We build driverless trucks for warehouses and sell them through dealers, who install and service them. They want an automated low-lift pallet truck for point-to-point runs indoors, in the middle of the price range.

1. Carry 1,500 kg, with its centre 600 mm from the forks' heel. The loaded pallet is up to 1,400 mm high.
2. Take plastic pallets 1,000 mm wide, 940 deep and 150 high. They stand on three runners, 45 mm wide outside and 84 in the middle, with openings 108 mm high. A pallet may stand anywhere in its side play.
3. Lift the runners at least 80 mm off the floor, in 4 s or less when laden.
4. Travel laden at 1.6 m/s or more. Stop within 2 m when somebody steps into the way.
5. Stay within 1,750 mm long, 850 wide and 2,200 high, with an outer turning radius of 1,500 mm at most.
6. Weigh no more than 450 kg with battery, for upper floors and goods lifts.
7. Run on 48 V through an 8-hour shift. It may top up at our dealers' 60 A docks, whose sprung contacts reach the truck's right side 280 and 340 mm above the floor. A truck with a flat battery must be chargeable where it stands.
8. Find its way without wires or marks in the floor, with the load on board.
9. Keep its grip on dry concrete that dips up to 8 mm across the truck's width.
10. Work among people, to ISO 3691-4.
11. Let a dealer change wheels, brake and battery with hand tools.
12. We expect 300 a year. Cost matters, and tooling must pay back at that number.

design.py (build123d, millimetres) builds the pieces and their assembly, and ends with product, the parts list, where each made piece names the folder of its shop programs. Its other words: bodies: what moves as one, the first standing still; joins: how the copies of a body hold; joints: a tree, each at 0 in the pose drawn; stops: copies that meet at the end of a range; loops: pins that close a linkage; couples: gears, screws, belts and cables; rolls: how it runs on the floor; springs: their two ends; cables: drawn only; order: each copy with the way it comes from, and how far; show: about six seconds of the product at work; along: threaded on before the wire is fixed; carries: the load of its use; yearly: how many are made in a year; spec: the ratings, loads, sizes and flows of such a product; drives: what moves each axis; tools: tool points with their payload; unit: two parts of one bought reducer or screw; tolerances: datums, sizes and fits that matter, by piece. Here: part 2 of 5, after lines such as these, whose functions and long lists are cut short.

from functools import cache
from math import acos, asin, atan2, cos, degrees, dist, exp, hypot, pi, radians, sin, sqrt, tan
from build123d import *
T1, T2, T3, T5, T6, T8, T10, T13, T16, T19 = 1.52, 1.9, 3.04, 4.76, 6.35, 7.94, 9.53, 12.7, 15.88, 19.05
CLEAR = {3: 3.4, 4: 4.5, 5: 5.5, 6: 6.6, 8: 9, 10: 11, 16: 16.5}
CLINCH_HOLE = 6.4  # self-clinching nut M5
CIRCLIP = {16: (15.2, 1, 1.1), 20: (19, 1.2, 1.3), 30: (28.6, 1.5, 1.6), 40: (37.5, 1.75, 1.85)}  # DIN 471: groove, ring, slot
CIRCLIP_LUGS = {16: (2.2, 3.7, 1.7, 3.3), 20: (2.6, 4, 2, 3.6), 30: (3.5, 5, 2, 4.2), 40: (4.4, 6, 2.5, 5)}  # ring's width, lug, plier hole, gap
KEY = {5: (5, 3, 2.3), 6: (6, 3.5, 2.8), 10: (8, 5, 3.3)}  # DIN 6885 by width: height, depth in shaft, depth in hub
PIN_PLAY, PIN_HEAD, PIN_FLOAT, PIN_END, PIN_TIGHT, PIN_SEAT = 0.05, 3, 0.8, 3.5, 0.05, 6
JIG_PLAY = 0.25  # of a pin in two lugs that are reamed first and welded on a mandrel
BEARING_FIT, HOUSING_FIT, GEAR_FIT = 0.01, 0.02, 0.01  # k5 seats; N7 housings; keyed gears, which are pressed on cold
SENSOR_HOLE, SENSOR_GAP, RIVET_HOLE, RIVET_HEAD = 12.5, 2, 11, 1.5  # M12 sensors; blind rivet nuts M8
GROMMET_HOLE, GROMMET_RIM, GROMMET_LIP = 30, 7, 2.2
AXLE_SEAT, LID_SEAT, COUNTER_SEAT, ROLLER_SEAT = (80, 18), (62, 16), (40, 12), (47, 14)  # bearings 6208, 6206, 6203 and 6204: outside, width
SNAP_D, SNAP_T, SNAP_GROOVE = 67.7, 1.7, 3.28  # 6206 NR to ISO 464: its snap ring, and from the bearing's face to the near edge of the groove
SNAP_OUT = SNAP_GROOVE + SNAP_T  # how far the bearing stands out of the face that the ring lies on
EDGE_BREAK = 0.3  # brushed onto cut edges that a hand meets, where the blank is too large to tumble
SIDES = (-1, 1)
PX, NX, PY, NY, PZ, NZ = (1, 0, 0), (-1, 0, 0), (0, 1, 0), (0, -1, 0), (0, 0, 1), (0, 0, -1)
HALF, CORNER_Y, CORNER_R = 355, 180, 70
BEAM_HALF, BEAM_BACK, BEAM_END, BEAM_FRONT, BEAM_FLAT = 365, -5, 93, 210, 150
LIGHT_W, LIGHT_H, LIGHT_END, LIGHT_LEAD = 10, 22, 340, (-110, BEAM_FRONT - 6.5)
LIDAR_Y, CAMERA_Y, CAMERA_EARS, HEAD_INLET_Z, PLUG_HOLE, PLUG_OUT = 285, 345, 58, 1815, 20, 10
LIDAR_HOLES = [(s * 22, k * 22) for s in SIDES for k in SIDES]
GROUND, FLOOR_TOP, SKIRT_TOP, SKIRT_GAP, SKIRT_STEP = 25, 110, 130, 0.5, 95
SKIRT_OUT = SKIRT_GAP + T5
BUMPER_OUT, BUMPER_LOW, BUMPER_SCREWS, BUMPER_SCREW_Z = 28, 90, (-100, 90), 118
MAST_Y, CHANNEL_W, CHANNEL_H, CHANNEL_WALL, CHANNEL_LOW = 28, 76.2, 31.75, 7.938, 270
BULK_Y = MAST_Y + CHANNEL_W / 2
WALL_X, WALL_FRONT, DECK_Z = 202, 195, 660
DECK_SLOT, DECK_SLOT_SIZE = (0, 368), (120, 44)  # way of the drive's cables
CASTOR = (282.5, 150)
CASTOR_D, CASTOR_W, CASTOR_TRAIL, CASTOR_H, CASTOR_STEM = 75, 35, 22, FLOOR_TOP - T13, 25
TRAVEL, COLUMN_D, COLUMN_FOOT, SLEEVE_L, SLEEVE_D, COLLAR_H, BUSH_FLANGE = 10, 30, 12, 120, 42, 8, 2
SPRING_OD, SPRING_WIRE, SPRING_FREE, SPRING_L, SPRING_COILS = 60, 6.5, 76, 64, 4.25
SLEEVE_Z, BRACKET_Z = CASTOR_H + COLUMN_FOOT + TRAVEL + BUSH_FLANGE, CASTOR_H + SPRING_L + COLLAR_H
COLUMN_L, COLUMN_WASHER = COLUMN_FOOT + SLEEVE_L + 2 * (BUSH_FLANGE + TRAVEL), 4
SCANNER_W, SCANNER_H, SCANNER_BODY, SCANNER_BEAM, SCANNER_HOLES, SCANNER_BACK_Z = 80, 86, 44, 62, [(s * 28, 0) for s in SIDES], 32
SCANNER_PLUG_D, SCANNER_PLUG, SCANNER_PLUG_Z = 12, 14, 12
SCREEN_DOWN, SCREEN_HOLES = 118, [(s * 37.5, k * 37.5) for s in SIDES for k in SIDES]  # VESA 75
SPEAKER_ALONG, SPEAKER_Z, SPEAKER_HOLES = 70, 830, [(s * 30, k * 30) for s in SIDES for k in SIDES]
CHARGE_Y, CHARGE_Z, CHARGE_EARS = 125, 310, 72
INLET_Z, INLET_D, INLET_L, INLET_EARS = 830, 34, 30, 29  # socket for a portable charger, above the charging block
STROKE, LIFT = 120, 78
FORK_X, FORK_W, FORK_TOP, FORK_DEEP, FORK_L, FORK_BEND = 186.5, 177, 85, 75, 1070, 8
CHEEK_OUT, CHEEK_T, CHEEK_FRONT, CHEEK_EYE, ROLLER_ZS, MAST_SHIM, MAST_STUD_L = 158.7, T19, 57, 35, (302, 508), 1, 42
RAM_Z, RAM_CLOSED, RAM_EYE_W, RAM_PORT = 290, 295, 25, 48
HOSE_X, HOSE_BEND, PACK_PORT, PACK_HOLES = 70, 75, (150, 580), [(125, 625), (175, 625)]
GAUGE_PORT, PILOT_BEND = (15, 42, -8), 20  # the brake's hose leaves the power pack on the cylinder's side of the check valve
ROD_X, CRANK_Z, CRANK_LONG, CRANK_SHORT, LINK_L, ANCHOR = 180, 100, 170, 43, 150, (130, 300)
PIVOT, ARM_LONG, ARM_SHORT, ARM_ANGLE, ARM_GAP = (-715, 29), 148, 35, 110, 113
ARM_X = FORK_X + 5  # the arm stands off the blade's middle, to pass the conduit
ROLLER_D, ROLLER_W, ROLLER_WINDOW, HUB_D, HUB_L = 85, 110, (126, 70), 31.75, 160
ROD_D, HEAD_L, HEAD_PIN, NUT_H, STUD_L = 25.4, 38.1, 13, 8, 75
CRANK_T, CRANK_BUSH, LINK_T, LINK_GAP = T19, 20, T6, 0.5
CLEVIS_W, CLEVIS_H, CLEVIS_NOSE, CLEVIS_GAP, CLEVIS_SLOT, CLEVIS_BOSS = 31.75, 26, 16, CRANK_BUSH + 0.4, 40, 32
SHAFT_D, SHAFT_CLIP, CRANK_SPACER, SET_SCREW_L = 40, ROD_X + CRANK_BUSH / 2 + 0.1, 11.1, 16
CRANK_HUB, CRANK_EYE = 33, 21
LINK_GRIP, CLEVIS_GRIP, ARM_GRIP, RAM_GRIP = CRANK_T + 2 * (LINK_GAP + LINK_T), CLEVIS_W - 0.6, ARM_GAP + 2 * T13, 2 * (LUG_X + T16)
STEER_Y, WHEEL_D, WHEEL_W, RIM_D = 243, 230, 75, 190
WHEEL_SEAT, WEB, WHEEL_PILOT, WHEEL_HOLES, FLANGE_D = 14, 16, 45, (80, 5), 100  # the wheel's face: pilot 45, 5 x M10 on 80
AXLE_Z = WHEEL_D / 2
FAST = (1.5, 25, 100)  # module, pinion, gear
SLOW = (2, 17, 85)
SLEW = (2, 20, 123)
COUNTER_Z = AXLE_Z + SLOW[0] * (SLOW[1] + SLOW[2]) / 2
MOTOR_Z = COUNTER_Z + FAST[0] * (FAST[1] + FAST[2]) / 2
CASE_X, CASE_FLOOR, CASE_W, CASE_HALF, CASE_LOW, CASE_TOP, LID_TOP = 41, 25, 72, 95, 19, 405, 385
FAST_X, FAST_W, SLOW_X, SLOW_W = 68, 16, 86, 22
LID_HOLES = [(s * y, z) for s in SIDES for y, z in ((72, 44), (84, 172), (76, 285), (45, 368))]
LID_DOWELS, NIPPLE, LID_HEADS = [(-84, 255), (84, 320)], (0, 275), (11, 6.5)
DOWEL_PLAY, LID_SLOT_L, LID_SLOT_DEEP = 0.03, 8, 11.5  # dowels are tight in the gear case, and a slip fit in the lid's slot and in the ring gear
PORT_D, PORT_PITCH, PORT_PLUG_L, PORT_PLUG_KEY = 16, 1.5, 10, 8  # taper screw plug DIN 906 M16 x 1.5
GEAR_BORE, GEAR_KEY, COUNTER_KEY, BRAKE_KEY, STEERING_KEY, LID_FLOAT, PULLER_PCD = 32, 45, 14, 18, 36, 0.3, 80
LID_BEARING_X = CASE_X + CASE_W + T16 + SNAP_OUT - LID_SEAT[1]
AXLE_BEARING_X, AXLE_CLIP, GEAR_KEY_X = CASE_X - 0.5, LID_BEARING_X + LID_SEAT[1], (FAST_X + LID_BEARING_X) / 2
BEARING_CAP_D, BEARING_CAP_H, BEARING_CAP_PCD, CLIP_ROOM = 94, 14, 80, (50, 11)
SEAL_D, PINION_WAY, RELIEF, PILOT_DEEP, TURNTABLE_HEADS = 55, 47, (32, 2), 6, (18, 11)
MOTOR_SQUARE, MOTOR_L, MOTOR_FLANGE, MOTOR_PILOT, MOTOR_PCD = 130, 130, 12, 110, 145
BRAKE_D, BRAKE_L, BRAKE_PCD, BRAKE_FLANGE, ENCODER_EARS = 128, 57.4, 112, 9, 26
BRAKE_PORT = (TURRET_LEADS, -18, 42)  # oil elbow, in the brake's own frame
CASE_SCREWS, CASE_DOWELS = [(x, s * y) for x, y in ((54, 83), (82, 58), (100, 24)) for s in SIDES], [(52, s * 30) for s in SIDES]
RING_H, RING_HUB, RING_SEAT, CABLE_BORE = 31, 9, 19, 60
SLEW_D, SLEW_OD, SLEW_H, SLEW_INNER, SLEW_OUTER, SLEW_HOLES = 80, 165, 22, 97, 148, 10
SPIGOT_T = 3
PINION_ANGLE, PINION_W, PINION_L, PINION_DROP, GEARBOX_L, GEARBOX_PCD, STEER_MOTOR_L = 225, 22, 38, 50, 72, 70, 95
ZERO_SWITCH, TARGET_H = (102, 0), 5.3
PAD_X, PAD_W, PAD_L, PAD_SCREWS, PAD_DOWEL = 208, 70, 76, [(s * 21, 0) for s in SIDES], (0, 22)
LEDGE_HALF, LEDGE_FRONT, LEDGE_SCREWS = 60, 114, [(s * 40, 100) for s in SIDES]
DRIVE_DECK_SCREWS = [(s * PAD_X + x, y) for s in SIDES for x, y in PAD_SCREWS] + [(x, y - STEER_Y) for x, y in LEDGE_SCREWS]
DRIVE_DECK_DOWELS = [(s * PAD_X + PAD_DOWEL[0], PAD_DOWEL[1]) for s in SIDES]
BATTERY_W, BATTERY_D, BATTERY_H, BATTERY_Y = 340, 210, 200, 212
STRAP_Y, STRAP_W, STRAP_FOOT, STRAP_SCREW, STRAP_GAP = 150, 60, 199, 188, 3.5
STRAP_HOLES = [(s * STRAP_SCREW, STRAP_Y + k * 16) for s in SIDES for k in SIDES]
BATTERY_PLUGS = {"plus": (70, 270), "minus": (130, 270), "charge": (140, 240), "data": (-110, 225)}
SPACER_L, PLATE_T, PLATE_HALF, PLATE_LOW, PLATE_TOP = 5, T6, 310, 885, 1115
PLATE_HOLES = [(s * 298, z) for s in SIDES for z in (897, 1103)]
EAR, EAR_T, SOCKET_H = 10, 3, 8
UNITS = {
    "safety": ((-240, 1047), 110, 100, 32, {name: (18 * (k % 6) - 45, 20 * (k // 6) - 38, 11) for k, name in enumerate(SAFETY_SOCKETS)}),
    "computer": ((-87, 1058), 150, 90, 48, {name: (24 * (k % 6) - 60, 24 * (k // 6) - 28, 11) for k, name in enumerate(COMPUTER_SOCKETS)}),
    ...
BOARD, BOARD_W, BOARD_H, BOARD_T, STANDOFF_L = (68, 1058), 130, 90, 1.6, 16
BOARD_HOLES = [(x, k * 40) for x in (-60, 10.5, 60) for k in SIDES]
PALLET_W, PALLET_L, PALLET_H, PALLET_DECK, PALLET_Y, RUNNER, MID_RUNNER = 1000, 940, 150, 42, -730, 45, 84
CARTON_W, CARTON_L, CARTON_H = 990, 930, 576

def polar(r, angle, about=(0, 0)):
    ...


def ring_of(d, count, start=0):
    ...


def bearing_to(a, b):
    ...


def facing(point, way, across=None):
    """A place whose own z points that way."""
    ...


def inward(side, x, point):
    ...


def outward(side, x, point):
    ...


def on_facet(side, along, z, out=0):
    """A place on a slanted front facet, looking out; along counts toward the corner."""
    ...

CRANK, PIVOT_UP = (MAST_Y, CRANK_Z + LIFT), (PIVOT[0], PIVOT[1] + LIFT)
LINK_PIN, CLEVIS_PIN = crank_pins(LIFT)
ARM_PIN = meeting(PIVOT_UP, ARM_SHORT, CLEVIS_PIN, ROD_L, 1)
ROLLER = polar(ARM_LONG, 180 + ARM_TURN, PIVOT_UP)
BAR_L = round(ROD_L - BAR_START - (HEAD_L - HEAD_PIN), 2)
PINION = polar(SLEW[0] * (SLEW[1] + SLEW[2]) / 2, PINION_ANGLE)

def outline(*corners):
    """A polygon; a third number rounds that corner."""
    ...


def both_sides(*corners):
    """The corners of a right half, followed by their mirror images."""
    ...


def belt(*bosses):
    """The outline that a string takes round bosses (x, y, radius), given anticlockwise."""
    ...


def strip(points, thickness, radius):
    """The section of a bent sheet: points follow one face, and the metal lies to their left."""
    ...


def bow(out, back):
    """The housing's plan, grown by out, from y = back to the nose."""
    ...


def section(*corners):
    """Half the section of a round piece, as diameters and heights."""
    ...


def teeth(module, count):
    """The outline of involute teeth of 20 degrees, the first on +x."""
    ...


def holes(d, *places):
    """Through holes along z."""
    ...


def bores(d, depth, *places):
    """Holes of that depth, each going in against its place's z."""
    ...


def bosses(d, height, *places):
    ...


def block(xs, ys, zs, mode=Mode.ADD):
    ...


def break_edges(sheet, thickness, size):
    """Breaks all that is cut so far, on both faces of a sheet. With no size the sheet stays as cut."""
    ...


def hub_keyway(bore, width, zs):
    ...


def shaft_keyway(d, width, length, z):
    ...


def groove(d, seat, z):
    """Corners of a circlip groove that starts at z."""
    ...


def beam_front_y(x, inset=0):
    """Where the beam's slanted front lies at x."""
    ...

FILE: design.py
# ---- Linkage

def make_bell_crank():
    with BuildPart() as crank:
        extrude(belt((0, 0, CRANK_HUB), (0, -CRANK_SHORT, CRANK_EYE), (CRANK_LONG, 0, 18)), amount=CRANK_T)
        holes(SHAFT_D + 4, (0, 0))
        holes(23, (0, -CRANK_SHORT))
        holes(18, (CRANK_LONG, 0))
        bores(6, CRANK_EYE, facing((0, -CRANK_SHORT - CRANK_EYE, CRANK_T / 2), NY))
    return crank.part


def make_link():
    with BuildPart() as link:
        extrude(belt((0, 0, 18), (LINK_L, 0, 18)), amount=LINK_T)
        holes(16, (0, 0), (LINK_L, 0))
    return link.part


def make_long_shaft():
    seat, end = SHAFT_D - PIN_PLAY, SHAFT_CLIP + 6
    half = [*groove(SHAFT_D, seat, SHAFT_CLIP), (seat, end - 1), (seat - 2, end), (0, end)]
    with BuildPart() as shaft:
        revolve(section(*[(d, -z) for d, z in reversed(half)], *half), Axis.Z)
    return shaft.part


def make_crank_spacer():
    with BuildPart() as spacer:
        revolve(section((45, 0), (46, 0.5), (46, CRANK_SPACER - 0.5), (45, CRANK_SPACER), *bore_line(SHAFT_D + 0.2, CRANK_SPACER)), Axis.Z)
    return spacer.part


@cache
def headed_pin(d, grip, crown=None):
    """The head bears on z = 0. A tight seat under it keeps the pin from turning; a circlip closes the grip. With a crown the head is a flat cone."""
    seat, end = d - PIN_PLAY, grip + PIN_FLOAT + PIN_END
    head = [(crown, -PIN_HEAD), (d + 6, -0.5)] if crown else [(d + 5, -PIN_HEAD), (d + 6, 0.5 - PIN_HEAD)]
    with BuildPart() as pin:
        revolve(section((0, -PIN_HEAD), *head, (d + 6, 0), (d + PIN_TIGHT, 0), (d + PIN_TIGHT, PIN_SEAT - 0.5), (seat, PIN_SEAT),
                        *groove(d, seat, grip + PIN_FLOAT), (seat, end - 0.8), (seat - 1.6, end), (0, end)), Axis.Z)
    return pin.part


def make_link_pin():
    return headed_pin(16, LINK_GRIP)


def make_clevis_pin():
    return headed_pin(20, CLEVIS_GRIP)


def make_rod_pin():
    return headed_pin(16, ARM_GRIP)


def make_roller_axle():
    return headed_pin(20, ARM_GRIP)


def make_pivot_pin():
    """A pallet's block slides over its head."""
    return headed_pin(20, FORK_W, crown=10)


def make_ram_pin():
    """Goes in and out by hand; a set screw in each lug keeps it from turning."""
    seat, end = 20 - JIG_PLAY, RAM_GRIP + PIN_FLOAT + PIN_END
    with BuildPart() as pin:
        revolve(section((0, -PIN_HEAD), (25, -PIN_HEAD), (26, 0.5 - PIN_HEAD), (26, 0), (seat, 0), *groove(20, seat, RAM_GRIP + PIN_FLOAT), (seat, end - 0.8), (seat - 1.6, end), (0, end)), Axis.Z)
    return pin.part


def clevis_outline():
    with BuildSketch() as shape:
        Circle(CLEVIS_NOSE)
        Rectangle(CLEVIS_SLOT + CLEVIS_BOSS, CLEVIS_H, align=(Align.MAX, Align.CENTER))
        fillet([v for v in shape.vertices() if -CLEVIS_NOSE < v.X < 0], 10)
    return shape.sketch


def make_clevis():
    """The pin lies along z, the tapped boss toward -x. Behind its eye it is slim, to pass under the long shaft."""
    with BuildPart() as clevis:
        extrude(clevis_outline(), amount=CLEVIS_W / 2, both=True)
        block((-CLEVIS_SLOT, CLEVIS_NOSE), (-CLEVIS_NOSE, CLEVIS_NOSE), (-CLEVIS_GAP / 2, CLEVIS_GAP / 2), Mode.SUBTRACT)
        holes(20, (0, 0))
        bores(16, CLEVIS_BOSS, facing((-CLEVIS_SLOT - CLEVIS_BOSS, 0, 0), NX))
    return clevis.part


def make_push_rod():
    with BuildPart() as rod:
        bosses(ROD_D, BAR_L, (0, 0))
        bores(16, 36, facing((0, 0, 0), NZ))
    return rod.part


def make_rod_head():
    with BuildPart() as head:
        block((-HEAD_PIN, HEAD_L - HEAD_PIN), (-ROD_D / 2, ROD_D / 2), (0.5 - ARM_GAP / 2, ARM_GAP / 2 - 0.5))
        holes(18, (0, 0))
    return head.part


def make_arm_plate():
    pin = polar(ARM_SHORT, 180 - ARM_ANGLE)
    with BuildPart() as plate:
        extrude(belt((0, 0, 23), (*pin, 14), (-ARM_LONG, 0, 20)), amount=T13)
        holes(HUB_D + 0.35, (0, 0))
        holes(16, pin)
        holes(20, (-ARM_LONG, 0))
    return plate.part


def make_arm_hub():
    with BuildPart() as hub:
        revolve(section(*[(d, z - HUB_L / 2) for d, z in [(HUB_D - 1, 0), (HUB_D, 0.5), (HUB_D, HUB_L - 0.5), (HUB_D - 1, HUB_L), *bore_line(23, HUB_L)]]), Axis.Z)
    return hub.part


# ---- Drive unit

def case_outline(top):
    return outline(*both_sides((CASE_HALF, CASE_LOW, 50), (CASE_HALF, top, 8)))


def gear_room():
    with BuildSketch() as room:
        for z, r in ((AXLE_Z, 89), (COUNTER_Z, 79), (MOTOR_Z, 45)):
            with Locations((0, z)):
                Circle(r)
        fillet([v for v in room.vertices() if AXLE_Z + 1 < v.Y < MOTOR_Z - 1 and abs(v.Y - COUNTER_Z) > 1], 15)
    return room.sketch


def make_gear_case():
    """Drawn in y and z, with the face toward the wheel on z = 0."""
    back = lambda y, z: facing((y, z, 0), NZ)
    top = lambda x, y: facing((y, CASE_TOP, x - CASE_X), PY)
    with BuildPart() as case:
        extrude(case_outline(CASE_TOP), amount=CASE_W)
        extrude(Plane.XY.offset(CASE_FLOOR) * gear_room(), amount=CASE_W, mode=Mode.SUBTRACT)
        bores(*AXLE_SEAT, back(0, AXLE_Z))  # bearing 6208, which floats along the axis
        holes(SEAL_D, (0, AXLE_Z))  # shaft seal 40 x 55
        holes(PINION_WAY, (0, MOTOR_Z))
        bores(MOTOR_PILOT, PILOT_DEEP, back(0, MOTOR_Z))  # 130 servo flange
        bores(8, 20, *[back(y, MOTOR_Z + z) for y, z in ring_of(MOTOR_PCD, 4, 45)])
        bores(COUNTER_SEAT[0] - HOUSING_FIT, COUNTER_SEAT[1], (0, COUNTER_Z, CASE_FLOOR))  # bearing 6203
        bores(*RELIEF, (0, COUNTER_Z, CASE_FLOOR - COUNTER_SEAT[1]))
        holes(PORT_D, (0, COUNTER_Z))  # plugged port for the anvil that backs the countershaft, and the drift that drives it out
        bores(6, 18, *[(*p, CASE_W) for p in LID_HOLES])
        bores(6, 14, *[(*p, CASE_W) for p in LID_DOWELS])
        bores(10, 26, *[top(*p) for p in CASE_SCREWS])
        bores(8, 16, *[top(*p) for p in CASE_DOWELS])
    return case.part


def lid_slot():
    """Takes the lid's second dowel, and points at the first."""
    with BuildSketch() as slot:
        with Locations(LID_DOWELS[1]):
            SlotOverall(LID_SLOT_L, 6 + DOWEL_PLAY, rotation=bearing_to(*LID_DOWELS))
    return slot.sketch


def make_case_lid(broken=EDGE_BREAK):
    """Holds the axle's fixed bearing; the countershaft's floats along the axis. A hole and a slot locate it on its dowels."""
    deep = COUNTER_SEAT[1] + LID_FLOAT
    with BuildPart() as lid:
        extrude(case_outline(LID_TOP), amount=T16)
        break_edges(lid, T16, broken)
        bores(COUNTER_SEAT[0], deep, facing((0, COUNTER_Z, 0), NZ))  # bearing 6203
        bores(RELIEF[0], RELIEF[1] / 2, facing((0, COUNTER_Z, deep), NZ))
        with Locations(*[(*p, T16) for p in LID_HOLES]):
            CounterBoreHole(CLEAR[6] / 2, LID_HEADS[0] / 2, LID_HEADS[1])
        holes(6, LID_DOWELS[0], NIPPLE)
        extrude(lid_slot(), amount=LID_SLOT_DEEP, mode=Mode.SUBTRACT)
        holes(LID_SEAT[0], (0, AXLE_Z))  # bearing 6206 NR
        holes(5, *[(y, AXLE_Z + z) for y, z in ring_of(BEARING_CAP_PCD, 4, 45)])
    return lid.part


def make_bearing_cap():
    """Clamps the snap ring of the axle's fixed bearing to the lid."""
    pilot, ring, step = LID_SEAT[0] + 0.1, SNAP_D + 0.5, SNAP_OUT + 1
    with BuildPart() as cap:
        revolve(section((0, CLIP_ROOM[1]), CLIP_ROOM, (CLIP_ROOM[0], step), (pilot, step), (pilot, SNAP_T), (ring, SNAP_T), (ring, 0), (BEARING_CAP_D, 0),
                        (BEARING_CAP_D, BEARING_CAP_H - 1), (BEARING_CAP_D - 2, BEARING_CAP_H), (0, BEARING_CAP_H)), Axis.Z)
        holes(CLEAR[5], *ring_of(BEARING_CAP_PCD, 4, 45))
    return cap.part


def make_wheel_axle():
    """z counts from the wheel's middle toward the gears. The wheel is overhung on the flange; both bearings are in the gear case."""
    pilot, start, back, step, end = WHEEL_PILOT - PIN_PLAY, WHEEL_SEAT - 12, WHEEL_SEAT + WEB, LID_BEARING_X - 0.3, AXLE_CLIP + 4.5
    large, gear, small = 40 + BEARING_FIT, GEAR_BORE + GEAR_FIT, 30 + BEARING_FIT
    with BuildPart() as axle:
        revolve(section((0, start), (pilot - 2, start), (pilot, start + 1), (pilot, WHEEL_SEAT), (FLANGE_D, WHEEL_SEAT), (FLANGE_D, back - 1), (FLANGE_D - 2, back), (57, back), (49, back + 4),
                        (49, AXLE_BEARING_X), (large, AXLE_BEARING_X), (large, FAST_X - 1.5), (38.8, FAST_X), (gear, FAST_X), (gear, step - 0.5), (GEAR_BORE - 0.8, step), (small, step),
                        *groove(30, small, AXLE_CLIP), (small, end - 0.8), (28.4, end), (0, end)), Axis.Z)
        holes(10, *ring_of(*WHEEL_HOLES))
        shaft_keyway(GEAR_BORE, 10, GEAR_KEY, GEAR_KEY_X)
    return axle.part


def toothed(module, count, blank, zs):
    """A turned blank whose rim, between two heights, is cut into teeth."""
    core = module * (count - 3)
    with BuildPart() as gear:
        revolve(section(*[(min(d, core), z) for d, z in blank]), Axis.Z)
        rim = Face(teeth(module, count), [Wire.make_circle(core / 2 - 0.5)])
        extrude(Plane.XY.offset(zs[0]) * rim, amount=zs[1] - zs[0], dir=PZ)
    return gear.part


def tip_d(module, count):
    return module * (count + 2)


def bore_line(d, length):
    """Corners of a bore with a lead-in at each end, from the top down."""
    return [(d + 1, length), (d, length - 0.5), (d, 0.5), (d + 1, 0)]


def make_wheel_gear():
    """Pressed on and keyed; its hub runs from the axle's shoulder to the fixed bearing. With the lid off, a puller on its two M10 threads draws it."""
    tip, low, top, end = tip_d(SLOW[0], SLOW[2]), SLOW_X - FAST_X, SLOW_X + SLOW_W - FAST_X, LID_BEARING_X - FAST_X
    with BuildPart() as gear:
        add(toothed(SLOW[0], SLOW[2], [(47, 0), (48, 0.5), (48, low), (tip, low), (tip, top), (48, top), (48, end - 4), (40, end), *bore_line(GEAR_BORE, end)], (low, top)))
        hub_keyway(GEAR_BORE, 10, (0, end))
        holes(10, *ring_of(PULLER_PCD, 2, 90))
    return gear.part


def make_counter_gear():
    """Pressed on and keyed; its collars space it between the bearing and the pinion."""
    tip, low = tip_d(FAST[0], FAST[2]), FAST_X - CASE_X - CASE_FLOOR
    top = low + FAST_W
    with BuildPart() as gear:
        add(toothed(FAST[0], FAST[2], [(24, 0), (28, low), (tip, low), (tip, top), (30, top), (28, top + 1), *bore_line(20, top + 1)], (low, top)))
        hub_keyway(20, 6, (0, top + 1))
    return gear.part


def make_countershaft():
    """z counts from the wheel's middle, as on the axle; the slow pinion is cut on the shaft."""
    floor, rim, low, top, tip = CASE_X + CASE_FLOOR, CASE_X + CASE_W, SLOW_X - 1, SLOW_X + SLOW_W + 1, tip_d(SLOW[0], SLOW[1])
    seat, gear = 17 + BEARING_FIT, 20 + GEAR_FIT
    with BuildPart() as shaft:
        add(toothed(SLOW[0], SLOW[1], [(0, floor - 12), (15.4, floor - 12), (seat, floor - 11.2), (seat, floor + 0.3), (19, floor + 0.3), (gear, floor + 0.8), (gear, low), (tip, low), (tip, top),
                                       (22, top), (22, rim), (seat, rim), (seat, rim + 11.2), (15.4, rim + 12), (0, rim + 12)], (low, top)))
        shaft_keyway(20, 6, COUNTER_KEY, FAST_X + FAST_W / 2 - 0.5)
    return shaft.part


def make_motor_pinion():
    tip, width = tip_d(FAST[0], FAST[1]), FAST_W + 2
    with BuildPart() as gear:
        add(toothed(FAST[0], FAST[1], [(tip, 0), (tip, width), *bore_line(19, width)], (0, width)))
        hub_keyway(19, 6, (0, width))
    return gear.part


def make_steering_pinion():
    """Its hub takes the whole length of the gearbox's key."""
    tip = tip_d(SLEW[0], SLEW[1])
    with BuildPart() as gear:
        add(toothed(SLEW[0], SLEW[1], [(tip, 0), (tip, PINION_W), (30, PINION_W), (30, PINION_L - 1), (28, PINION_L), *bore_line(16, PINION_L)], (0, PINION_W)))
        hub_keyway(16, 5, (0, PINION_L))
    return gear.part


def make_ring_gear():
    """Also the turntable: the gear case hangs under it, the slewing bearing sits in it. Its teeth are induction hardened and greased."""
    tip = tip_d(SLEW[0], SLEW[2])
    with BuildPart() as gear:
        add(toothed(SLEW[0], SLEW[2], [(CABLE_BORE + 6, 0), (226, 0), (228, 1), (228, RING_HUB), (tip, RING_HUB), (tip, RING_H), (SLEW_OD + 2, RING_H), (SLEW_OD, RING_H - 1), (SLEW_OD, RING_SEAT),
                                       (134, RING_SEAT), (134, RING_SEAT - 2), (CABLE_BORE + 2, RING_SEAT - 2), (CABLE_BORE, RING_SEAT - 3), (CABLE_BORE, 3)], (RING_HUB, RING_H)))
        with Locations(*[(*p, RING_H) for p in CASE_SCREWS]):
            CounterBoreHole(CLEAR[10] / 2, TURNTABLE_HEADS[0] / 2, TURNTABLE_HEADS[1])
        holes(8 + DOWEL_PLAY, *CASE_DOWELS)
        bores(8, 19, (*ZERO_SWITCH, RING_H))
        holes(5, *ring_of(SLEW_OUTER, SLEW_HOLES))
    return gear.part


def make_bearing_spigot():
    pilot = SLEW_D - 0.04
    with BuildPart() as spigot:
        revolve(section((CABLE_BORE + 1, -7), (pilot - 2, -7), (pilot, -6), (pilot, 0), (114, 0), (114, SPIGOT_T), (pilot, SPIGOT_T), (pilot, SPIGOT_T + T16 - 1), (pilot - 2, SPIGOT_T + T16),
                        (CABLE_BORE + 4, SPIGOT_T + T16), (CABLE_BORE, SPIGOT_T + T16 - 2), (CABLE_BORE, -6.5)), Axis.Z)
        holes(CLEAR[5], *ring_of(SLEW_INNER, SLEW_HOLES))
    return spigot.part


def make_drive_deck():
    """Screwed to the chassis at three seats, so that the payload presses the drive wheel to the floor."""
    ear, end, back, (px, py) = PAD_L / 2, PAD_X + PAD_W / 2, BULK_Y + T13 + 7 - STEER_Y, PINION
    with BuildPart() as deck:
        extrude(outline((end, -ear, 8), (end, ear, 8), (150, ear, 40), (60, 105, 50), (-60, 105, 50), (-150, ear, 40), (-end, ear, 8), (-end, -ear, 8),
                        (px - 40, -ear, 15), (px - 40, back, 30), (LEDGE_HALF, back, 15), (150, -ear, 40)), amount=T16)
        holes(SLEW_D, (0, 0))
        holes(CLEAR[10], *DRIVE_DECK_SCREWS)
        holes(8, *DRIVE_DECK_DOWELS)
        holes(50, PINION)  # pilot of the 60 gearbox flange
        holes(CLEAR[5], *ring_of(SLEW_INNER, SLEW_HOLES), *[(px + x, py + y) for x, y in ring_of(GEARBOX_PCD, 4, 45)])
        holes(SENSOR_HOLE, ZERO_SWITCH)
    return deck.part


# ---- Castor struts

def make_guide_sleeve():
    """Its collar lies under the bracket and is the spring's upper seat."""
    high = BRACKET_Z - SLEEVE_Z
    with BuildPart() as sleeve:
        revolve(section((SLEEVE_D - 2, 0), (SLEEVE_D, 1), (SLEEVE_D, high - COLLAR_H), (SPRING_OD, high - COLLAR_H), (SPRING_OD, high), (SLEEVE_D, high), (SLEEVE_D, SLEEVE_L - 1), (SLEEVE_D - 2, SLEEVE_L),
                        *bore_line(COLUMN_D + 4, SLEEVE_L)), Axis.Z)
    return sleeve.part


def make_guide_column():
    """Stands on the castor's stem. Its foot is the upper stop; the washer on its top is the lower one, and keeps the spring captive."""
    seat = COLUMN_D - PIN_PLAY
    with BuildPart() as column:
        revolve(section((0, 0), (36.1, 0), (38.1, 1), (38.1, COLUMN_FOOT), (seat, COLUMN_FOOT), (seat, COLUMN_L - 1), (seat - 2, COLUMN_L), (0, COLUMN_L)), Axis.Z)
        bores(16, CASTOR_STEM + 4, facing((0, 0, 0), NZ))
        bores(10, 25, (0, 0, COLUMN_L))
    return column.part


def make_castor_spring():
    with BuildPart() as spring:
        bosses(SPRING_OD, SPRING_L, (0, 0))
        holes(SPRING_OD - 2 * SPRING_WIRE, (0, 0))
    return spring.part


# ---- Electrical bay

def make_battery_tray():
    lip = BATTERY_D / 2 + 3 + T2
    with BuildPart() as tray:
        extrude(Plane.YZ * strip([(-lip, 30), (-lip, 0), (lip, 0), (lip, 30)], T2, 2), amount=BATTERY_W / 2, both=True)
        block((-STRAP_FOOT, STRAP_FOOT), (STRAP_Y - BATTERY_Y - STRAP_W / 2, STRAP_Y - BATTERY_Y + STRAP_W / 2), (0, T2))
        holes(CLEAR[6], *[(x, y - BATTERY_Y) for x, y in STRAP_HOLES])
    return tray.part


def make_battery_strap():
    leg, top = BATTERY_W / 2 + 3, BATTERY_H + STRAP_GAP
    with BuildPart() as strap:
        extrude(Plane.XZ * strip([(-STRAP_FOOT, 0), (-leg, 0), (-leg, top), (leg, top), (leg, 0), (STRAP_FOOT, 0)], T2, 2), amount=STRAP_W / 2, both=True)
        holes(CLEAR[6], *[(x, y - STRAP_Y) for x, y in STRAP_HOLES])
    return strap.part

def unit_holes(name):
    """Screw holes in a unit's ears, from its middle."""
    _, width, height, _, _ = UNITS[name]
    return [(s * (width + EAR) / 2, k * (height / 2 - 10)) for s in SIDES for k in (SIDES if width > 100 else (s,))]


def make_electrical_plate():
    """Also spreads the drives' heat. Drawn as seen from the nose, so its own x runs against the truck's."""
    with BuildPart() as plate:
        extrude(outline(*both_sides((PLATE_HALF, PLATE_LOW, 8), (PLATE_HALF, PLATE_TOP, 8))), amount=PLATE_T)
        holes(CLEAR[5], *PLATE_HOLES)
        holes(4, *[(u - UNITS[name][0][0], v + UNITS[name][0][1]) for name in UNITS for u, v in unit_holes(name)])
        holes(4.2, *[(u - BOARD[0], v + BOARD[1]) for u, v in BOARD_HOLES])  # self-clinching standoffs M3
    return plate.part


def make_interface_board():
    with BuildPart() as board:
        with BuildSketch():
            Rectangle(BOARD_W, BOARD_H)
        extrude(amount=BOARD_T)
        holes(3.2, *BOARD_HOLES)
    return board.part


# ---- Standard parts

@cache
def make_cap_screw(d, length):
    head, key = {3: (5.5, 2.5), 4: (7, 3), 5: (8.5, 4), 6: (10, 5), 8: (13, 6), 10: (16, 8)}[d]
    with BuildPart() as screw:
        revolve(section((0, -length), (d - 0.8, -length), (d, 0.4 - length), (d, 0), (head, 0), (head, 0.9 * d), (head - 0.2 * d, d), (0, d)), Axis.Z)
        with BuildSketch(Plane.XY.offset(d)):
            RegularPolygon(key / 2, 6, major_radius=False)
        extrude(amount=-0.55 * d, mode=Mode.SUBTRACT)
    return screw.part


@cache
def make_button_screw(d, length):
    head, key, high = {4: (7.6, 2.5), 5: (9.5, 3), 6: (10.5, 4), 8: (14, 5)}[d] + (0.55 * d,)
    with BuildPart() as screw:
        revolve(section((0, -length), (d - 0.8, -length), (d, 0.4 - length), (d, 0), (head, 0), (head, 0.15 * high), (0.82 * head, 0.65 * high), (0.5 * head, high), (0, high)), Axis.Z)
        with BuildSketch(Plane.XY.offset(high)):
            RegularPolygon(key / 2, 6, major_radius=False)
        extrude(amount=-0.6 * high, mode=Mode.SUBTRACT)
    return screw.part


@cache
def make_set_screw(d, length):
    with BuildPart() as screw:
        revolve(section((0, -length), (d - 2, -length), (d, 1 - length), (d, 0), (0, 0)), Axis.Z)
        with BuildSketch():
            RegularPolygon(d / 4, 6, major_radius=False)
        extrude(amount=-d / 2, mode=Mode.SUBTRACT)
    return screw.part


@cache
def make_nut(d, flats, height):
    with BuildPart() as nut:
        with BuildSketch():
            RegularPolygon(flats / 2, 6, major_radius=False)
        extrude(amount=height)
        holes(d, (0, 0))
    return nut.part


@cache
def make_ring(bore, d, length):
    """Washers, shims, spacers, plain bushes, standoffs and, with no bore, dowels and studs; it stands on z = 0."""
    with BuildPart() as ring:
        bosses(d, length, (0, 0))
        if bore:
            holes(bore, (0, 0))
    return ring.part


@cache
def make_stud(d, length):
    with BuildPart() as stud:
        bosses(d, length, (0, 0, -length))
    return stud.part


@cache
def make_clinch_nut():
    with BuildPart() as nut:
        revolve(section((5, -0.9), (CLINCH_HOLE, -0.9), (CLINCH_HOLE, 0), (8.7, 0), (8.7, 2), (5, 2)), Axis.Z)
    return nut.part


@cache
def make_flanged_bush(bore, d, length, flange):
    wall = (d - bore) / 2
    with BuildPart() as bush:
        revolve(section((bore, wall - length), (d - 0.5, wall - length), (d, wall - length + 0.6), (d, 0), (flange, 0), (flange, wall), (bore + 1, wall), (bore, wall - 0.5)), Axis.Z)
    return bush.part


@cache
def make_circlip(d):
    (floor, thick, _), (wide, lug, hole, gap) = CIRCLIP[d], CIRCLIP_LUGS[d]
    inner, across = floor / 2, gap / 2 + hole
    with BuildPart() as ring:
        with BuildSketch() as flat:
            with Locations((0, 0.2 * wide)):
                Circle(inner + 0.8 * wide)
            with Locations(*[(s * across, -0.6 * inner) for s in SIDES]):
                Rectangle(2 * hole, inner + lug, align=(Align.CENTER, Align.MAX))
            Circle(inner + lug, mode=Mode.INTERSECT)
            Circle(inner, mode=Mode.SUBTRACT)
            Rectangle(gap, inner + 2 * lug, align=(Align.CENTER, Align.MAX), mode=Mode.SUBTRACT)
            fillet(flat.vertices(), 0.15 * wide)
        extrude(amount=thick)
        holes(hole, *[(s * across, -sqrt((inner + lug - hole) ** 2 - across**2)) for s in SIDES])
    return ring.part


@cache
def make_key(width, length):
    with BuildPart() as key:
        with BuildSketch():
            SlotOverall(length, width)
        extrude(amount=KEY[width][0])
    return key.part


def race(bore, d, width):
    """The line between a ball bearing's rings; the balls are drawn as a ridge."""
    land = bore + 0.32 * (d - bore)
    return [(land, 0), (land, width / 2 - 2), (land - 2, width / 2), (land, width / 2 + 2), (land, width)]


@cache
def make_inner_ring(bore, d, width):
    with BuildPart() as ring:
        revolve(section((bore, 0), *race(bore, d, width), (bore, width)), Axis.Z)
    return ring.part


@cache
def make_outer_ring(bore, d, width):
    shield, line = d - 0.3 * (d - bore), [(r + 0.1, min(max(z, 0.3), width - 0.3)) for r, z in race(bore, d, width)]
    with BuildPart() as ring:
        revolve(section(*line, (shield, width - 0.3), (shield, width), (d, width), (d, 0), (shield, 0), (shield, 0.3)), Axis.Z)
    return ring.part


def make_snap_outer_ring():
    with BuildPart() as ring:
        add(make_outer_ring(30, *LID_SEAT))
        revolve(section(*[(d, LID_SEAT[1] - SNAP_OUT + z) for d, z in ((LID_SEAT[0], 0), (SNAP_D, 0), (SNAP_D, SNAP_T), (LID_SEAT[0], SNAP_T))]), Axis.Z)
    return ring.part


def make_shaft_seal():
    with BuildPart() as seal:
        revolve(section((43, 0), (SEAL_D - 1, 0), (SEAL_D, 0.7), (SEAL_D, 7), (SEAL_D - 4, 7), (SEAL_D - 5, 2), (45, 2), (45, 6.5), (43, 6.5), (40, 5), (43, 2)), Axis.Z)
    return seal.part


@cache
def make_grommet(hole, wall):
    """The flange lies on the wall at z = 0; a bead springs out behind it."""
    bore, flange = hole - 6, hole + GROMMET_RIM
    with BuildPart() as grommet:
        revolve(section((bore, -wall - 3), (hole - 1, -wall - 3), (hole + 1.6, -wall), (hole, -wall), (hole, 0), (flange, 0), (flange, GROMMET_LIP, 0.8), (bore, GROMMET_LIP, 0.8)), Axis.Z)
    return grommet.part


def make_oval_grommet():
    with BuildPart() as grommet:
        for grown, low, high, mode in ((GROMMET_RIM, 0, GROMMET_LIP, Mode.ADD), (0, -T13, 0, Mode.ADD), (1.6, -T13 - 3, -T13, Mode.ADD), (-6, -T13 - 3, GROMMET_LIP, Mode.SUBTRACT)):
            with BuildSketch(Plane.XY.offset(low)):
                SlotOverall(*[size + grown for size in DECK_SLOT_SIZE])
            extrude(amount=high - low, mode=mode)
    return grommet.part


@cache
def make_rivet_nut():
    # Set, it fills its hole and folds a collar behind the wall; the collar is left off
    with BuildPart() as nut:
        revolve(section((9, RIVET_HEAD), (16, RIVET_HEAD), (16, 0), (RIVET_HOLE, 0), (RIVET_HOLE, -18.6), (RIVET_HOLE - 0.8, -19), (8, -19), (8, -11), (9, -11)), Axis.Z)
    return nut.part


@cache
def make_lock_nut():
    with BuildPart() as nut:
        with BuildSketch():
            RegularPolygon(12, 6, major_radius=False)
        extrude(amount=14.8)
        revolve(section((0, 14.8), (22.6, 14.8), (22.6, 17.9), (19.2, 19.6), (0, 19.6)), Axis.Z)
        holes(16, (0, 0))
    return nut.part


def make_target_bolt():
    with BuildPart() as bolt:
        with BuildSketch():
            RegularPolygon(6.5, 6, major_radius=False)
        extrude(amount=TARGET_H)
        add(make_stud(8, 16))
    return bolt.part


@cache
def make_grease_nipple():
    with BuildPart() as nipple:
        revolve(section((0, -5.5), (6, -5.5), (6, 0), (7, 0), (7, 3), (4.5, 4), (4.5, 6), (6.5, 7.5), (4, 10), (0, 10)), Axis.Z)
        add(make_nut(4, 7, 3))
    return nipple.part


def make_port_plug():
    # Its thread tapers 1:16 and binds with the outer end flush at z = 0; it is drawn parallel
    edge = 0.6 * PORT_PITCH
    with BuildPart() as plug:
        revolve(section((0, -PORT_PLUG_L), (PORT_D - 2 * edge, -PORT_PLUG_L), (PORT_D, edge - PORT_PLUG_L), (PORT_D, -edge), (PORT_D - 2 * edge, 0), (0, 0)), Axis.Z)
        with BuildSketch():
            RegularPolygon(PORT_PLUG_KEY / 2, 6, major_radius=False)
        extrude(amount=-PORT_PLUG_L / 2, mode=Mode.SUBTRACT)
    return plug.part


# ---- Bought units of the running gear

def make_castor_plate():
    """Round top plate with a hexagon under it and an M16 stem on it."""
    with BuildPart() as plate:
        revolve(section((0, CASTOR_STEM), (14, CASTOR_STEM), (16, CASTOR_STEM - 1), (16, 0), (SPRING_OD, 0), (SPRING_OD, -4), (16, -4), (16, -17.2), (24, -17.2), (24, -19), (0, -19)), Axis.Z)
        with BuildSketch(Plane.XY.offset(-4)):
            RegularPolygon(25, 6, major_radius=False)
        extrude(amount=-5)
    return plate.part


def make_castor_fork():
    axle, half = CASTOR_D / 2 - CASTOR_H, CASTOR_W / 2 + 1
    with BuildPart() as fork:
        extrude(Plane.YZ * outline((22, -13), (-26, -13), (-CASTOR_TRAIL - 14, axle - 12, 10), (-CASTOR_TRAIL + 10, axle - 12, 10)), amount=half + 5, both=True)
        block((-half, half), (-60, 60), (-17, -100), Mode.SUBTRACT)
        bosses(60, 7.9, (0, 0, -17))
        holes(16.2, (0, 0))
        bosses(12, 2 * half + 16, facing((-half - 8, -CASTOR_TRAIL, axle), PX))
    return fork.part


def make_castor_wheel():
    half = CASTOR_W / 2
    with BuildPart() as wheel:
        revolve(section((12.1, -half - 0.8), (24, -half - 0.8), (24, -half), (CASTOR_D, -half, 4), (CASTOR_D, half, 4), (24, half), (24, half + 0.8), (12.1, half + 0.8)), Axis.Z)
    return wheel.part


def make_load_roller():
    half, seat = ROLLER_W / 2, ROLLER_SEAT[0] - HOUSING_FIT
    floor = half - ROLLER_SEAT[1]
    with BuildPart() as roller:
        revolve(section((40, -floor), (seat, -floor), (seat, -half), (ROLLER_D, -half, 3), (ROLLER_D, half, 3), (seat, half), (seat, floor), (40, floor)), Axis.Z)
    return roller.part


def make_wheel_hub():
    rim, near = WHEEL_W / 2, WHEEL_SEAT - WEB
    with BuildPart() as hub:
        revolve(section((RIM_D - 24, near, 6), (RIM_D - 18, -rim), (RIM_D, -rim), (RIM_D, rim), (RIM_D - 18, rim), (RIM_D - 24, WHEEL_SEAT, 6),
                        *[(d, near + z) for d, z in bore_line(WHEEL_PILOT, WEB)]), Axis.Z)
        holes(CLEAR[10], *ring_of(*WHEEL_HOLES))
    return hub.part


def make_tyre():
    half = WHEEL_W / 2
    with BuildPart() as tyre:
        revolve(section((RIM_D, -half), (WHEEL_D, 3 - half, 6), (WHEEL_D, half - 3, 6), (RIM_D, half)), Axis.Z)
    return tyre.part


def make_mast_stud():
    """The collar bears on its shim at z = 0; the pad at the far end guides on the channel's web."""
    web = WALL_X - CHANNEL_WALL - CHEEK_OUT - MAST_SHIM - 0.15
    with BuildPart() as stud:
        revolve(section((0, -MAST_STUD_L), (16, -MAST_STUD_L), (16, 0), (40, 0), (40, 11), (30, 11), (30, 31.2), (38, 31.2), (38, web), (0, web)), Axis.Z)
    return stud.part


def make_mast_ring():
    with BuildPart() as ring:
        revolve(section((30.05, 11.1), (59.8, 11.1, 2), (59.8, 31.1, 2), (30.05, 31.1)), Axis.Z)
    return ring.part


def ram_eye(z, way):
    bosses(40, RAM_EYE_W, facing((-RAM_EYE_W / 2, 0, z), PX))
    block((-RAM_EYE_W / 2, RAM_EYE_W / 2), (-16, 16), (z, z + way * 25))
    bores(20.1, RAM_EYE_W, facing((RAM_EYE_W / 2, 0, z), PX))


def make_ram_barrel():
    with BuildPart() as barrel:
        revolve(section((0, 24), (46, 24), (50, 26), (50, 257), (46, 259), (25.1, 259), (25.1, 74 + STROKE), (40, 74 + STROKE), (40, 42), (0, 42)), Axis.Z)
        ram_eye(0, 1)
        bosses(21, 14, facing((22, 0, RAM_PORT), PX))  # port G 1/4, with its elbow
        bosses(14, HOSE_X - 27, facing((36, 0, RAM_PORT), PX))
        bosses(17, 24, (HOSE_X, 0, RAM_PORT))
    return barrel.part


def make_ram_rod():
    with BuildPart() as rod:
        revolve(section((0, 42), (39.9, 42), (39.9, 74), (25, 74), (25, RAM_CLOSED - 23), (0, RAM_CLOSED - 23)), Axis.Z)
        ram_eye(RAM_CLOSED, -1)
    return rod.part


def make_power_pack():
    """Tank, valve block and motor, one above the other; the block's port lies at the origin."""
    with BuildPart() as pack:
        block((0, 100), (-42, 42), (-25, 65))
        revolve(Pos(55, 0) * section((0, -175), (84, -175, 12), (84, -25), (0, -25)), Axis((55, 0, 0), PZ))
        revolve(Pos(55, 0) * section((0, 65), (80, 65), (80, 205, 8), (0, 205)), Axis((55, 0, 0), PZ))
        bosses(34, 36, facing((40, 42, 30), PY))  # lowering valve's coil
        bosses(20, 10, facing((40, 42, -8), PY))  # relief valve
        bosses(14, 16, facing(GAUGE_PORT, PY))  # G 1/8, with the union of the brake's hose
        bosses(22, 14, (70, 0, 205))
        bosses(12, 14, (40, 0, 205))
        bosses(21, 16, facing((0, 0, 0), NX))
        bores(10, 22, *[facing((0, y - PACK_PORT[0], z - PACK_PORT[1]), NX) for y, z in PACK_HOLES])
    return pack.part


def make_traction_motor():
    """The flange bears on z = 0 and the body lies toward -z; +x is up."""
    half = MOTOR_SQUARE / 2
    with BuildPart() as motor:
        extrude(outline(*both_sides((half, -half, 8), (half, half, 8))), amount=-MOTOR_FLANGE)
        extrude(outline(*both_sides((24, -half), (half, -24), (half, 24), (24, half))), amount=-MOTOR_L)
        bosses(MOTOR_PILOT, 5, (0, 0))
        bosses(24, 12, facing((half, 0, -CASE_X), PX))
        holes(CLEAR[8], *ring_of(MOTOR_PCD, 4, 45))
        holes(25.1, (0, 0))
        bores(70.2, 80.2, (0, 0, -24.9))
        bores(6, 16, *[facing((*p, -MOTOR_L), NZ) for p in ring_of(BRAKE_PCD, 3, 180)])
    return motor.part


def make_traction_rotor():
    seat, back = FAST_X - 1 - CASE_X, -MOTOR_L
    with BuildPart() as rotor:
        revolve(section((0, seat + FAST_W + 1.5), (19, seat + FAST_W + 1.5), (19, seat), (25, seat), (25, -25), (70, -25), (70, -105), (25, -105), (25, back + 0.5), (20, back + 0.5),
                        (20, back - 30), (14, back - 30), (14, back - BRAKE_L - 2), (0, back - BRAKE_L - 2)), Axis.Z)
        shaft_keyway(19, 6, 14, seat + FAST_W / 2 + 1)
        shaft_keyway(20, 6, BRAKE_KEY, back - BRAKE_FLANGE - 10)
        bores(6, 15, (0, 0, seat + FAST_W + 1.5))
    return rotor.part


def make_brake_body():
    """Steel friction flange, armature, springs and coil; the flange lies on the motor's end shield at z = 0. Two screws in its back release it by hand.
    The springs alone stop the empty truck gently; the lift's oil pressure adds to them through a piston, so that the torque follows the load."""
    armature, sleeves, (elbow, *port) = BRAKE_FLANGE + 9.2, ring_of(BRAKE_PCD, 3, 180), BRAKE_PORT
    with BuildPart() as body:
        revolve(section((40, 0), (BRAKE_D, 0), (BRAKE_D, BRAKE_FLANGE), (40, BRAKE_FLANGE)), Axis.Z)
        bosses(10, armature + 1, *sleeves)
        revolve(section((38, armature), (BRAKE_D - 1, armature), (BRAKE_D - 1, armature + 7), (120, armature + 7), (120, armature + 7.2), (BRAKE_D, armature + 7.2), (BRAKE_D, BRAKE_L - 1),
                        (BRAKE_D - 2, BRAKE_L), (38, BRAKE_L)), Axis.Z)
        bosses(8.5, 5, *[(0, s * 44, BRAKE_L) for s in SIDES])
        bosses(12, 36, facing((elbow - 30, *port), PX))  # port G 1/8, with its elbow
        bosses(9, 14, facing(BRAKE_PORT, NZ))
        holes(6.4, *sleeves)
        bores(3, 8, *[(0, s * ENCODER_EARS, BRAKE_L) for s in SIDES])
    return body.part


def make_brake_disc():
    with BuildPart() as disc:
        revolve(section(*[(d, BRAKE_FLANGE + z) for d, z in ((20, 0.2), (100, 0.2), (100, 9), (34, 9), (34, 20), (20, 20))]), Axis.Z)
        hub_keyway(20, 6, (BRAKE_FLANGE, BRAKE_FLANGE + 20))
    return disc.part


def make_encoder():
    with BuildPart() as encoder:
        with BuildSketch():
            SlotCenterToCenter(2 * ENCODER_EARS, 12, rotation=90)
        extrude(amount=3)
        bosses(40, 14, (0, 0))
        bores(17, 6, facing((0, 0, 0), NZ))
        holes(CLEAR[3], *[(0, s * ENCODER_EARS) for s in SIDES])
    return encoder.part


def make_slewing_outer_ring():
    with BuildPart() as ring:
        revolve(section((124.2, 0), (SLEW_OD - 2, 0), (SLEW_OD, 1), (SLEW_OD, SLEW_H - 1), (SLEW_OD - 2, SLEW_H), (124.2, SLEW_H), (124.2, 17), (136.2, 11), (124.2, 5)), Axis.Z)
        with Locations(*[(*p, SLEW_H) for p in ring_of(SLEW_OUTER, SLEW_HOLES)]):
            CounterBoreHole(CLEAR[5] / 2, 4.75, 5.4)
    return ring.part


def make_slewing_inner_ring():
    with BuildPart() as ring:
        revolve(section((124, 0), (124, 5), (136, 11), (124, 17), (124, SLEW_H), *bore_line(SLEW_D, SLEW_H)), Axis.Z)
        holes(5, *ring_of(SLEW_INNER, SLEW_HOLES))
    return ring.part


def make_gearbox():
    """The output flange stands on z = 0."""
    with BuildPart() as gearbox:
        for z in (0, GEARBOX_L - 14):
            extrude(Plane.XY.offset(z) * outline(*both_sides((30, -30, 4), (30, 30, 4))), amount=14)
        bosses(58, GEARBOX_L, (0, 0))
        bosses(50, 5, (0, 0, -5))
        holes(20.1, (0, 0))
        bores(44.2, 40.2, (0, 0, 50.1))
        bores(50, 4, (0, 0, GEARBOX_L))
        bores(5, 12, *[facing((*p, 0), NZ) for p in ring_of(GEARBOX_PCD, 4, 45)], *[(*p, GEARBOX_L) for p in ring_of(GEARBOX_PCD, 4, 45)])
    return gearbox.part


def make_gearbox_output():
    seat = PINION_L - PINION_DROP
    with BuildPart() as output:
        revolve(section((0, 0.5 - PINION_DROP), (16, 0.5 - PINION_DROP), (16, seat), (20, seat), (20, 10), (44, 10), (44, 39.5), (0, 39.5)), Axis.Z)
        shaft_keyway(16, 5, STEERING_KEY, seat - PINION_L / 2 + 0.25)
        bores(5, 14, facing((0, 0, 0.5 - PINION_DROP), NZ))
    return output.part


def make_gearbox_input():
    with BuildPart() as sun:
        revolve(section((0, 39.6), (44, 39.6), (44, 50), (20, 50), (20, GEARBOX_L - 5), (14, GEARBOX_L - 5), (14, GEARBOX_L - 30), (0, GEARBOX_L - 30)), Axis.Z)
        hub_keyway(14, 5, (GEARBOX_L - 30, GEARBOX_L))
    return sun.part


def make_steering_motor():
    with BuildPart() as motor:
        extrude(outline(*both_sides((30, -30, 4), (30, 30, 4))), amount=7)
        extrude(outline(*both_sides((12, -30), (30, -12), (30, 12), (12, 30))), amount=STEER_MOTOR_L - 20)
        bosses(54, STEER_MOTOR_L, (0, 0))  # absolute encoder
        bosses(50, 3, (0, 0, -3))
        bosses(15, 10, facing((0, 26, 55), PY), facing((0, 26, STEER_MOTOR_L - 12), PY))
        holes(CLEAR[5], *ring_of(GEARBOX_PCD, 4, 45))
        bores(14.1, 20, facing((0, 0, -3), NZ))
        bores(32.2, 50.2, (0, 0, 62.1))
    return motor.part


def make_steering_rotor():
    with BuildPart() as rotor:
        revolve(section((0, -29), (14, -29), (14, 12), (32, 12), (32, 62), (0, 62)), Axis.Z)
        block((0, 9), (-2.5, 2.5), (-27, -8))  # key, supplied fitted
    return rotor.part


# ---- Bought electrics and sensors

def make_bumper():
    """Rubber contact strip on an aluminium rail, supplied bent to the skirt."""
    height = SKIRT_TOP - BUMPER_LOW
    with BuildPart() as bumper:
        extrude(bow(BUMPER_OUT, SKIRT_STEP), amount=height)
        extrude(outline(*both_sides((HALF + SKIRT_OUT + 8, SKIRT_STEP), (HALF + BUMPER_OUT + 6, CORNER_Y), (HALF + BUMPER_OUT + 6, 500))), amount=height, mode=Mode.INTERSECT)
        fillet([edge for edge in bumper.edges() if edge.center().Y > SKIRT_STEP + 1 and edge.bounding_box().size.Z < 1], 7)
        extrude(bow(SKIRT_OUT, 0), amount=height, mode=Mode.SUBTRACT)
        for d, depth in ((CLEAR[4], BUMPER_OUT - SKIRT_OUT), (9, BUMPER_OUT - SKIRT_OUT - 7.5)):
            bores(d, depth, *[on_facet(s, along, BUMPER_SCREW_Z - BUMPER_LOW, BUMPER_OUT) for s in SIDES for along in BUMPER_SCREWS])
    return bumper.part


def make_battery():
    with BuildPart() as battery:
        with BuildSketch():
            RectangleRounded(BATTERY_W, BATTERY_D, 8)
        extrude(amount=BATTERY_H)
        bosses(22, 14, *[(x, y - BATTERY_Y, BATTERY_H) for x, y in BATTERY_PLUGS.values()])
    return battery.part


def make_strap_pad():
    """At its free thickness; the strap squeezes it to STRAP_GAP."""
    with BuildPart() as pad:
        block((-150, 150), (-25, 25), (-5, 0))
    return pad.part


def make_unit(name):
    """A closed unit of the electrical plate, with ears, cooling ribs and sockets."""
    _, width, height, depth, sockets = UNITS[name]
    with BuildPart() as unit:
        block((-width / 2 - EAR, width / 2 + EAR), (-height / 2, height / 2), (0, EAR_T))
        with BuildSketch():
            RectangleRounded(width, height, 3)
        extrude(amount=depth)
        for k in range(width // 14 * (width > 100)):
            block((8 - width / 2 + 14 * k, 14 - width / 2 + 14 * k), (height / 2 - 5, height / 2), (8, depth), Mode.SUBTRACT)
        for x, z, d in sockets.values():
            bosses(d, SOCKET_H, (-x, z, depth))
        holes(CLEAR[4], *unit_holes(name))
    return unit.part


def make_barrel_sensor():
    """M12 x 1; its face lies on z = 0 and its cable leaves toward +z."""
    with BuildPart() as sensor:
        revolve(section((0, 0), (12, 0), (12, 38), (10, 38), (10, 42), (6, 45), (0, 45)), Axis.Z)
    return sensor.part


@cache
def make_scanner(plug_at_back):
    """Stands on z = 0 and looks along y; its base and its back have two threads each."""
    with BuildPart() as scanner:
        with BuildSketch():
            RectangleRounded(SCANNER_W, SCANNER_W, 6)
        extrude(amount=SCANNER_BODY)
        revolve(section((0, SCANNER_BODY), (60, SCANNER_BODY), (72, SCANNER_H - 6), (72, SCANNER_H, 3), (0, SCANNER_H)), Axis.Z)
        bosses(SCANNER_PLUG_D, SCANNER_PLUG, BACK_PLUG if plug_at_back else FLIP)
        bores(4, 10, *SCANNER_BASE, *SCANNER_BACK)
    return scanner.part


def make_lidar():
    """Its foot lies on z = 0, with an M12 socket under it."""
    with BuildPart() as lidar:
        with BuildSketch():
            RectangleRounded(62, 62, 8)
        extrude(amount=46)
        revolve(section((0, 46), (58, 46), (52, 76, 6), (0, 76)), Axis.Z)
        bosses(12, PLUG_OUT, facing((0, 0, 0), NZ))
        bores(4, 10, *[facing((*p, 0), NZ) for p in LIDAR_HOLES])
    return lidar.part


@cache
def make_camera():
    """Hangs under z = 0, with an M12 socket above; its lenses look ahead and 35 degrees down."""
    with BuildPart() as camera:
        extrude(Plane.YZ * outline((-16, 0), (-16, -28, 3), (8, -28, 3), (26, -3), (26, 0)), amount=46, both=True)
        block((-CAMERA_EARS - 8, CAMERA_EARS + 8), (-10, 10), (-3, 0))
        bosses(14, 5, *[facing((x, 15, -14), (0, *polar(1, -35))) for x in (-28, 0, 28)])
        bosses(12, PLUG_OUT, (0, 0))
        holes(CLEAR[5], *[(s * CAMERA_EARS, 0) for s in SIDES])
    return camera.part


def make_light_strip():
    """Warning lights in a silicone section, stuck along the beam's front edge."""
    with BuildPart() as light:
        extrude(strip(both_sides((LIGHT_END, beam_front_y(LIGHT_END)), (BEAM_FLAT, BEAM_FRONT)), LIGHT_W, 30), amount=LIGHT_H)
    return light.part


def make_antenna():
    with BuildPart() as antenna:
        revolve(section((0, 0), (76, 0), (76, 13, 6), (0, 13)), Axis.Z)
    return antenna.part


def make_screen():
    with BuildPart() as screen:
        with BuildSketch():
            RectangleRounded(256, 172, 12)
        extrude(amount=24)
        fillet(screen.edges().group_by(Axis.Z)[-1], 4)
        block((-110.5, 110.5), (-69.5, 69.5), (21, 24), Mode.SUBTRACT)
        bosses(16, 12, facing((0, 0, 0), NZ))
        bores(4, 10, *[facing((*p, 0), NZ) for p in SCREEN_HOLES])
    return screen.part


def make_screen_gasket():
    with BuildPart() as gasket:
        block((-110.5, 110.5), (-69.5, 69.5), (21, 22))
        block((-104, 104), (-63, 63), (21, 22), Mode.SUBTRACT)
    return gasket.part


def make_screen_glass():
    with BuildPart() as glass:
        block((-109, 109), (-68, 68), (22, 23.8))
    return glass.part


def make_button_body():
    """Collar and threaded body of a 22 mm panel control; the panel's front is z = 0."""
    with BuildPart() as body:
        revolve(section((0, -14), (22, -14), (22, 0), (29.5, 0), (29.5, 11, 1), (0, 11)), Axis.Z)
    return body.part


def make_stop_head():
    with BuildPart() as head:
        revolve(section((0, 11), (18, 11), (18, 20), (40, 20, 1.5), (40, 39, 9), (0, 39)), Axis.Z)
    return head.part


def make_reset_head():
    with BuildPart() as head:
        revolve(section((0, 11), (22, 11), (22, 14, 1), (0, 14)), Axis.Z)
    return head.part


def make_switch_key():
    with BuildPart() as key:
        bosses(18, 4, (0, 0, 11))
        extrude(Plane.XZ * outline(*both_sides((4, 15), (4, 20), (11, 23, 4), (11, 38, 7))), amount=1.2, both=True)
    return key.part


def make_contact_block():
    with BuildPart() as contacts:
        block((-14.5, 14.5), (-14.5, 14.5), (-20, -14))
        block((-10, 10), (-19, 19), (-47, -20))
    return contacts.part


def make_speaker():
    with BuildPart() as speaker:
        with BuildSketch():
            RectangleRounded(72, 72, 6)
        extrude(amount=-6)
        revolve(section((0, -6), (62, -6), (40, -18), (40, -30), (0, -30)), Axis.Z)
        revolve(section((0, 0), (56, 0), (16, -12), (0, -12)), Axis.Z, mode=Mode.SUBTRACT)
        holes(4, *SPEAKER_HOLES)
    return speaker.part


def make_charge_block():
    """Lies on the side panel at z = 0, its length along y."""
    with BuildPart() as base:
        extrude(outline(*both_sides((26, -CHARGE_EARS - 12, 6), (26, CHARGE_EARS + 12, 6))), amount=6)
        bosses(20, 8, facing((0, 0, 0), NZ))
        holes(CLEAR[5], *[(0, k * CHARGE_EARS) for k in SIDES])
    return base.part


def make_charge_inlet():
    """Its flange lies on the side panel at z = 0, under a sprung lid."""
    with BuildPart() as inlet:
        extrude(outline(*both_sides((23, -INLET_EARS - 9, 6), (23, INLET_EARS + 9, 6))), amount=4)
        revolve(section((0, -INLET_L), (INLET_D, -INLET_L), (INLET_D, 0), (38, 0), (38, 9), (41, 9), (41, 13, 2), (0, 13)), Axis.Z)
        holes(CLEAR[5], *[(0, k * INLET_EARS) for k in SIDES])
    return inlet.part


def make_charge_contact():
    with BuildPart() as contact:
        extrude(outline(*both_sides((21, -24, 4), (21, 24, 4))), amount=4)
    return contact.part


# ---- Load

def make_pallet():
    with BuildPart() as pallet:
        block((-PALLET_W / 2, PALLET_W / 2), (-PALLET_L / 2, PALLET_L / 2), (0, PALLET_H))
        for side in SIDES:
            block((side * MID_RUNNER / 2, side * (PALLET_W / 2 - RUNNER)), (-PALLET_L, PALLET_L), (0, PALLET_H - PALLET_DECK), Mode.SUBTRACT)
    return pallet.part


def make_carton():
    with BuildPart() as carton:
        block((-CARTON_W / 2, CARTON_W / 2), (-CARTON_L / 2, CARTON_L / 2), (0, CARTON_H))
        chamfer(carton.edges(), 3)
    return carton.part


# ---- Where the pieces sit. Of a pair, the first is on the left.

RAISED, ON_DRIVE, FLIP = Pos(0, 0, LIFT), Pos(0, STEER_Y), Rot(180, 0, 0)
RAM_PINS = [inward(-1, RAM_GRIP / 2, (MAST_Y, z)) for z in (RAM_Z, RAM_Z + RAM_CLOSED + LIFT)]
MAST_ROLLERS = [RAISED * outward(s, CHEEK_OUT + MAST_SHIM, (MAST_Y, z)) for s in SIDES for z in ROLLER_ZS]
LINK_PINS = {name: [inward(s, ROD_X + LINK_GRIP / 2, point) for s in SIDES] for name, point in (("anchor", ANCHOR), ("link", LINK_PIN))}
CLEVIS_PINS = [inward(s, ROD_X + CLEVIS_W / 2, CLEVIS_PIN) for s in SIDES]
ROD_PINS = [inward(s, ARM_X + ARM_GRIP / 2, ARM_PIN) for s in SIDES]
ROLLER_AXLES = [inward(s, ARM_X + ARM_GRIP / 2, ROLLER) for s in SIDES]
PIVOT_PINS = [inward(s, FORK_X + FORK_W / 2, PIVOT_UP) for s in SIDES]
ROLLER_BEARINGS = [inward(k, ROLLER_W / 2 + k * s * ARM_X, ROLLER) for s in SIDES for k in SIDES]
CASTORS = [Pos(s * CASTOR[0], CASTOR[1], CASTOR_H) for s in SIDES]
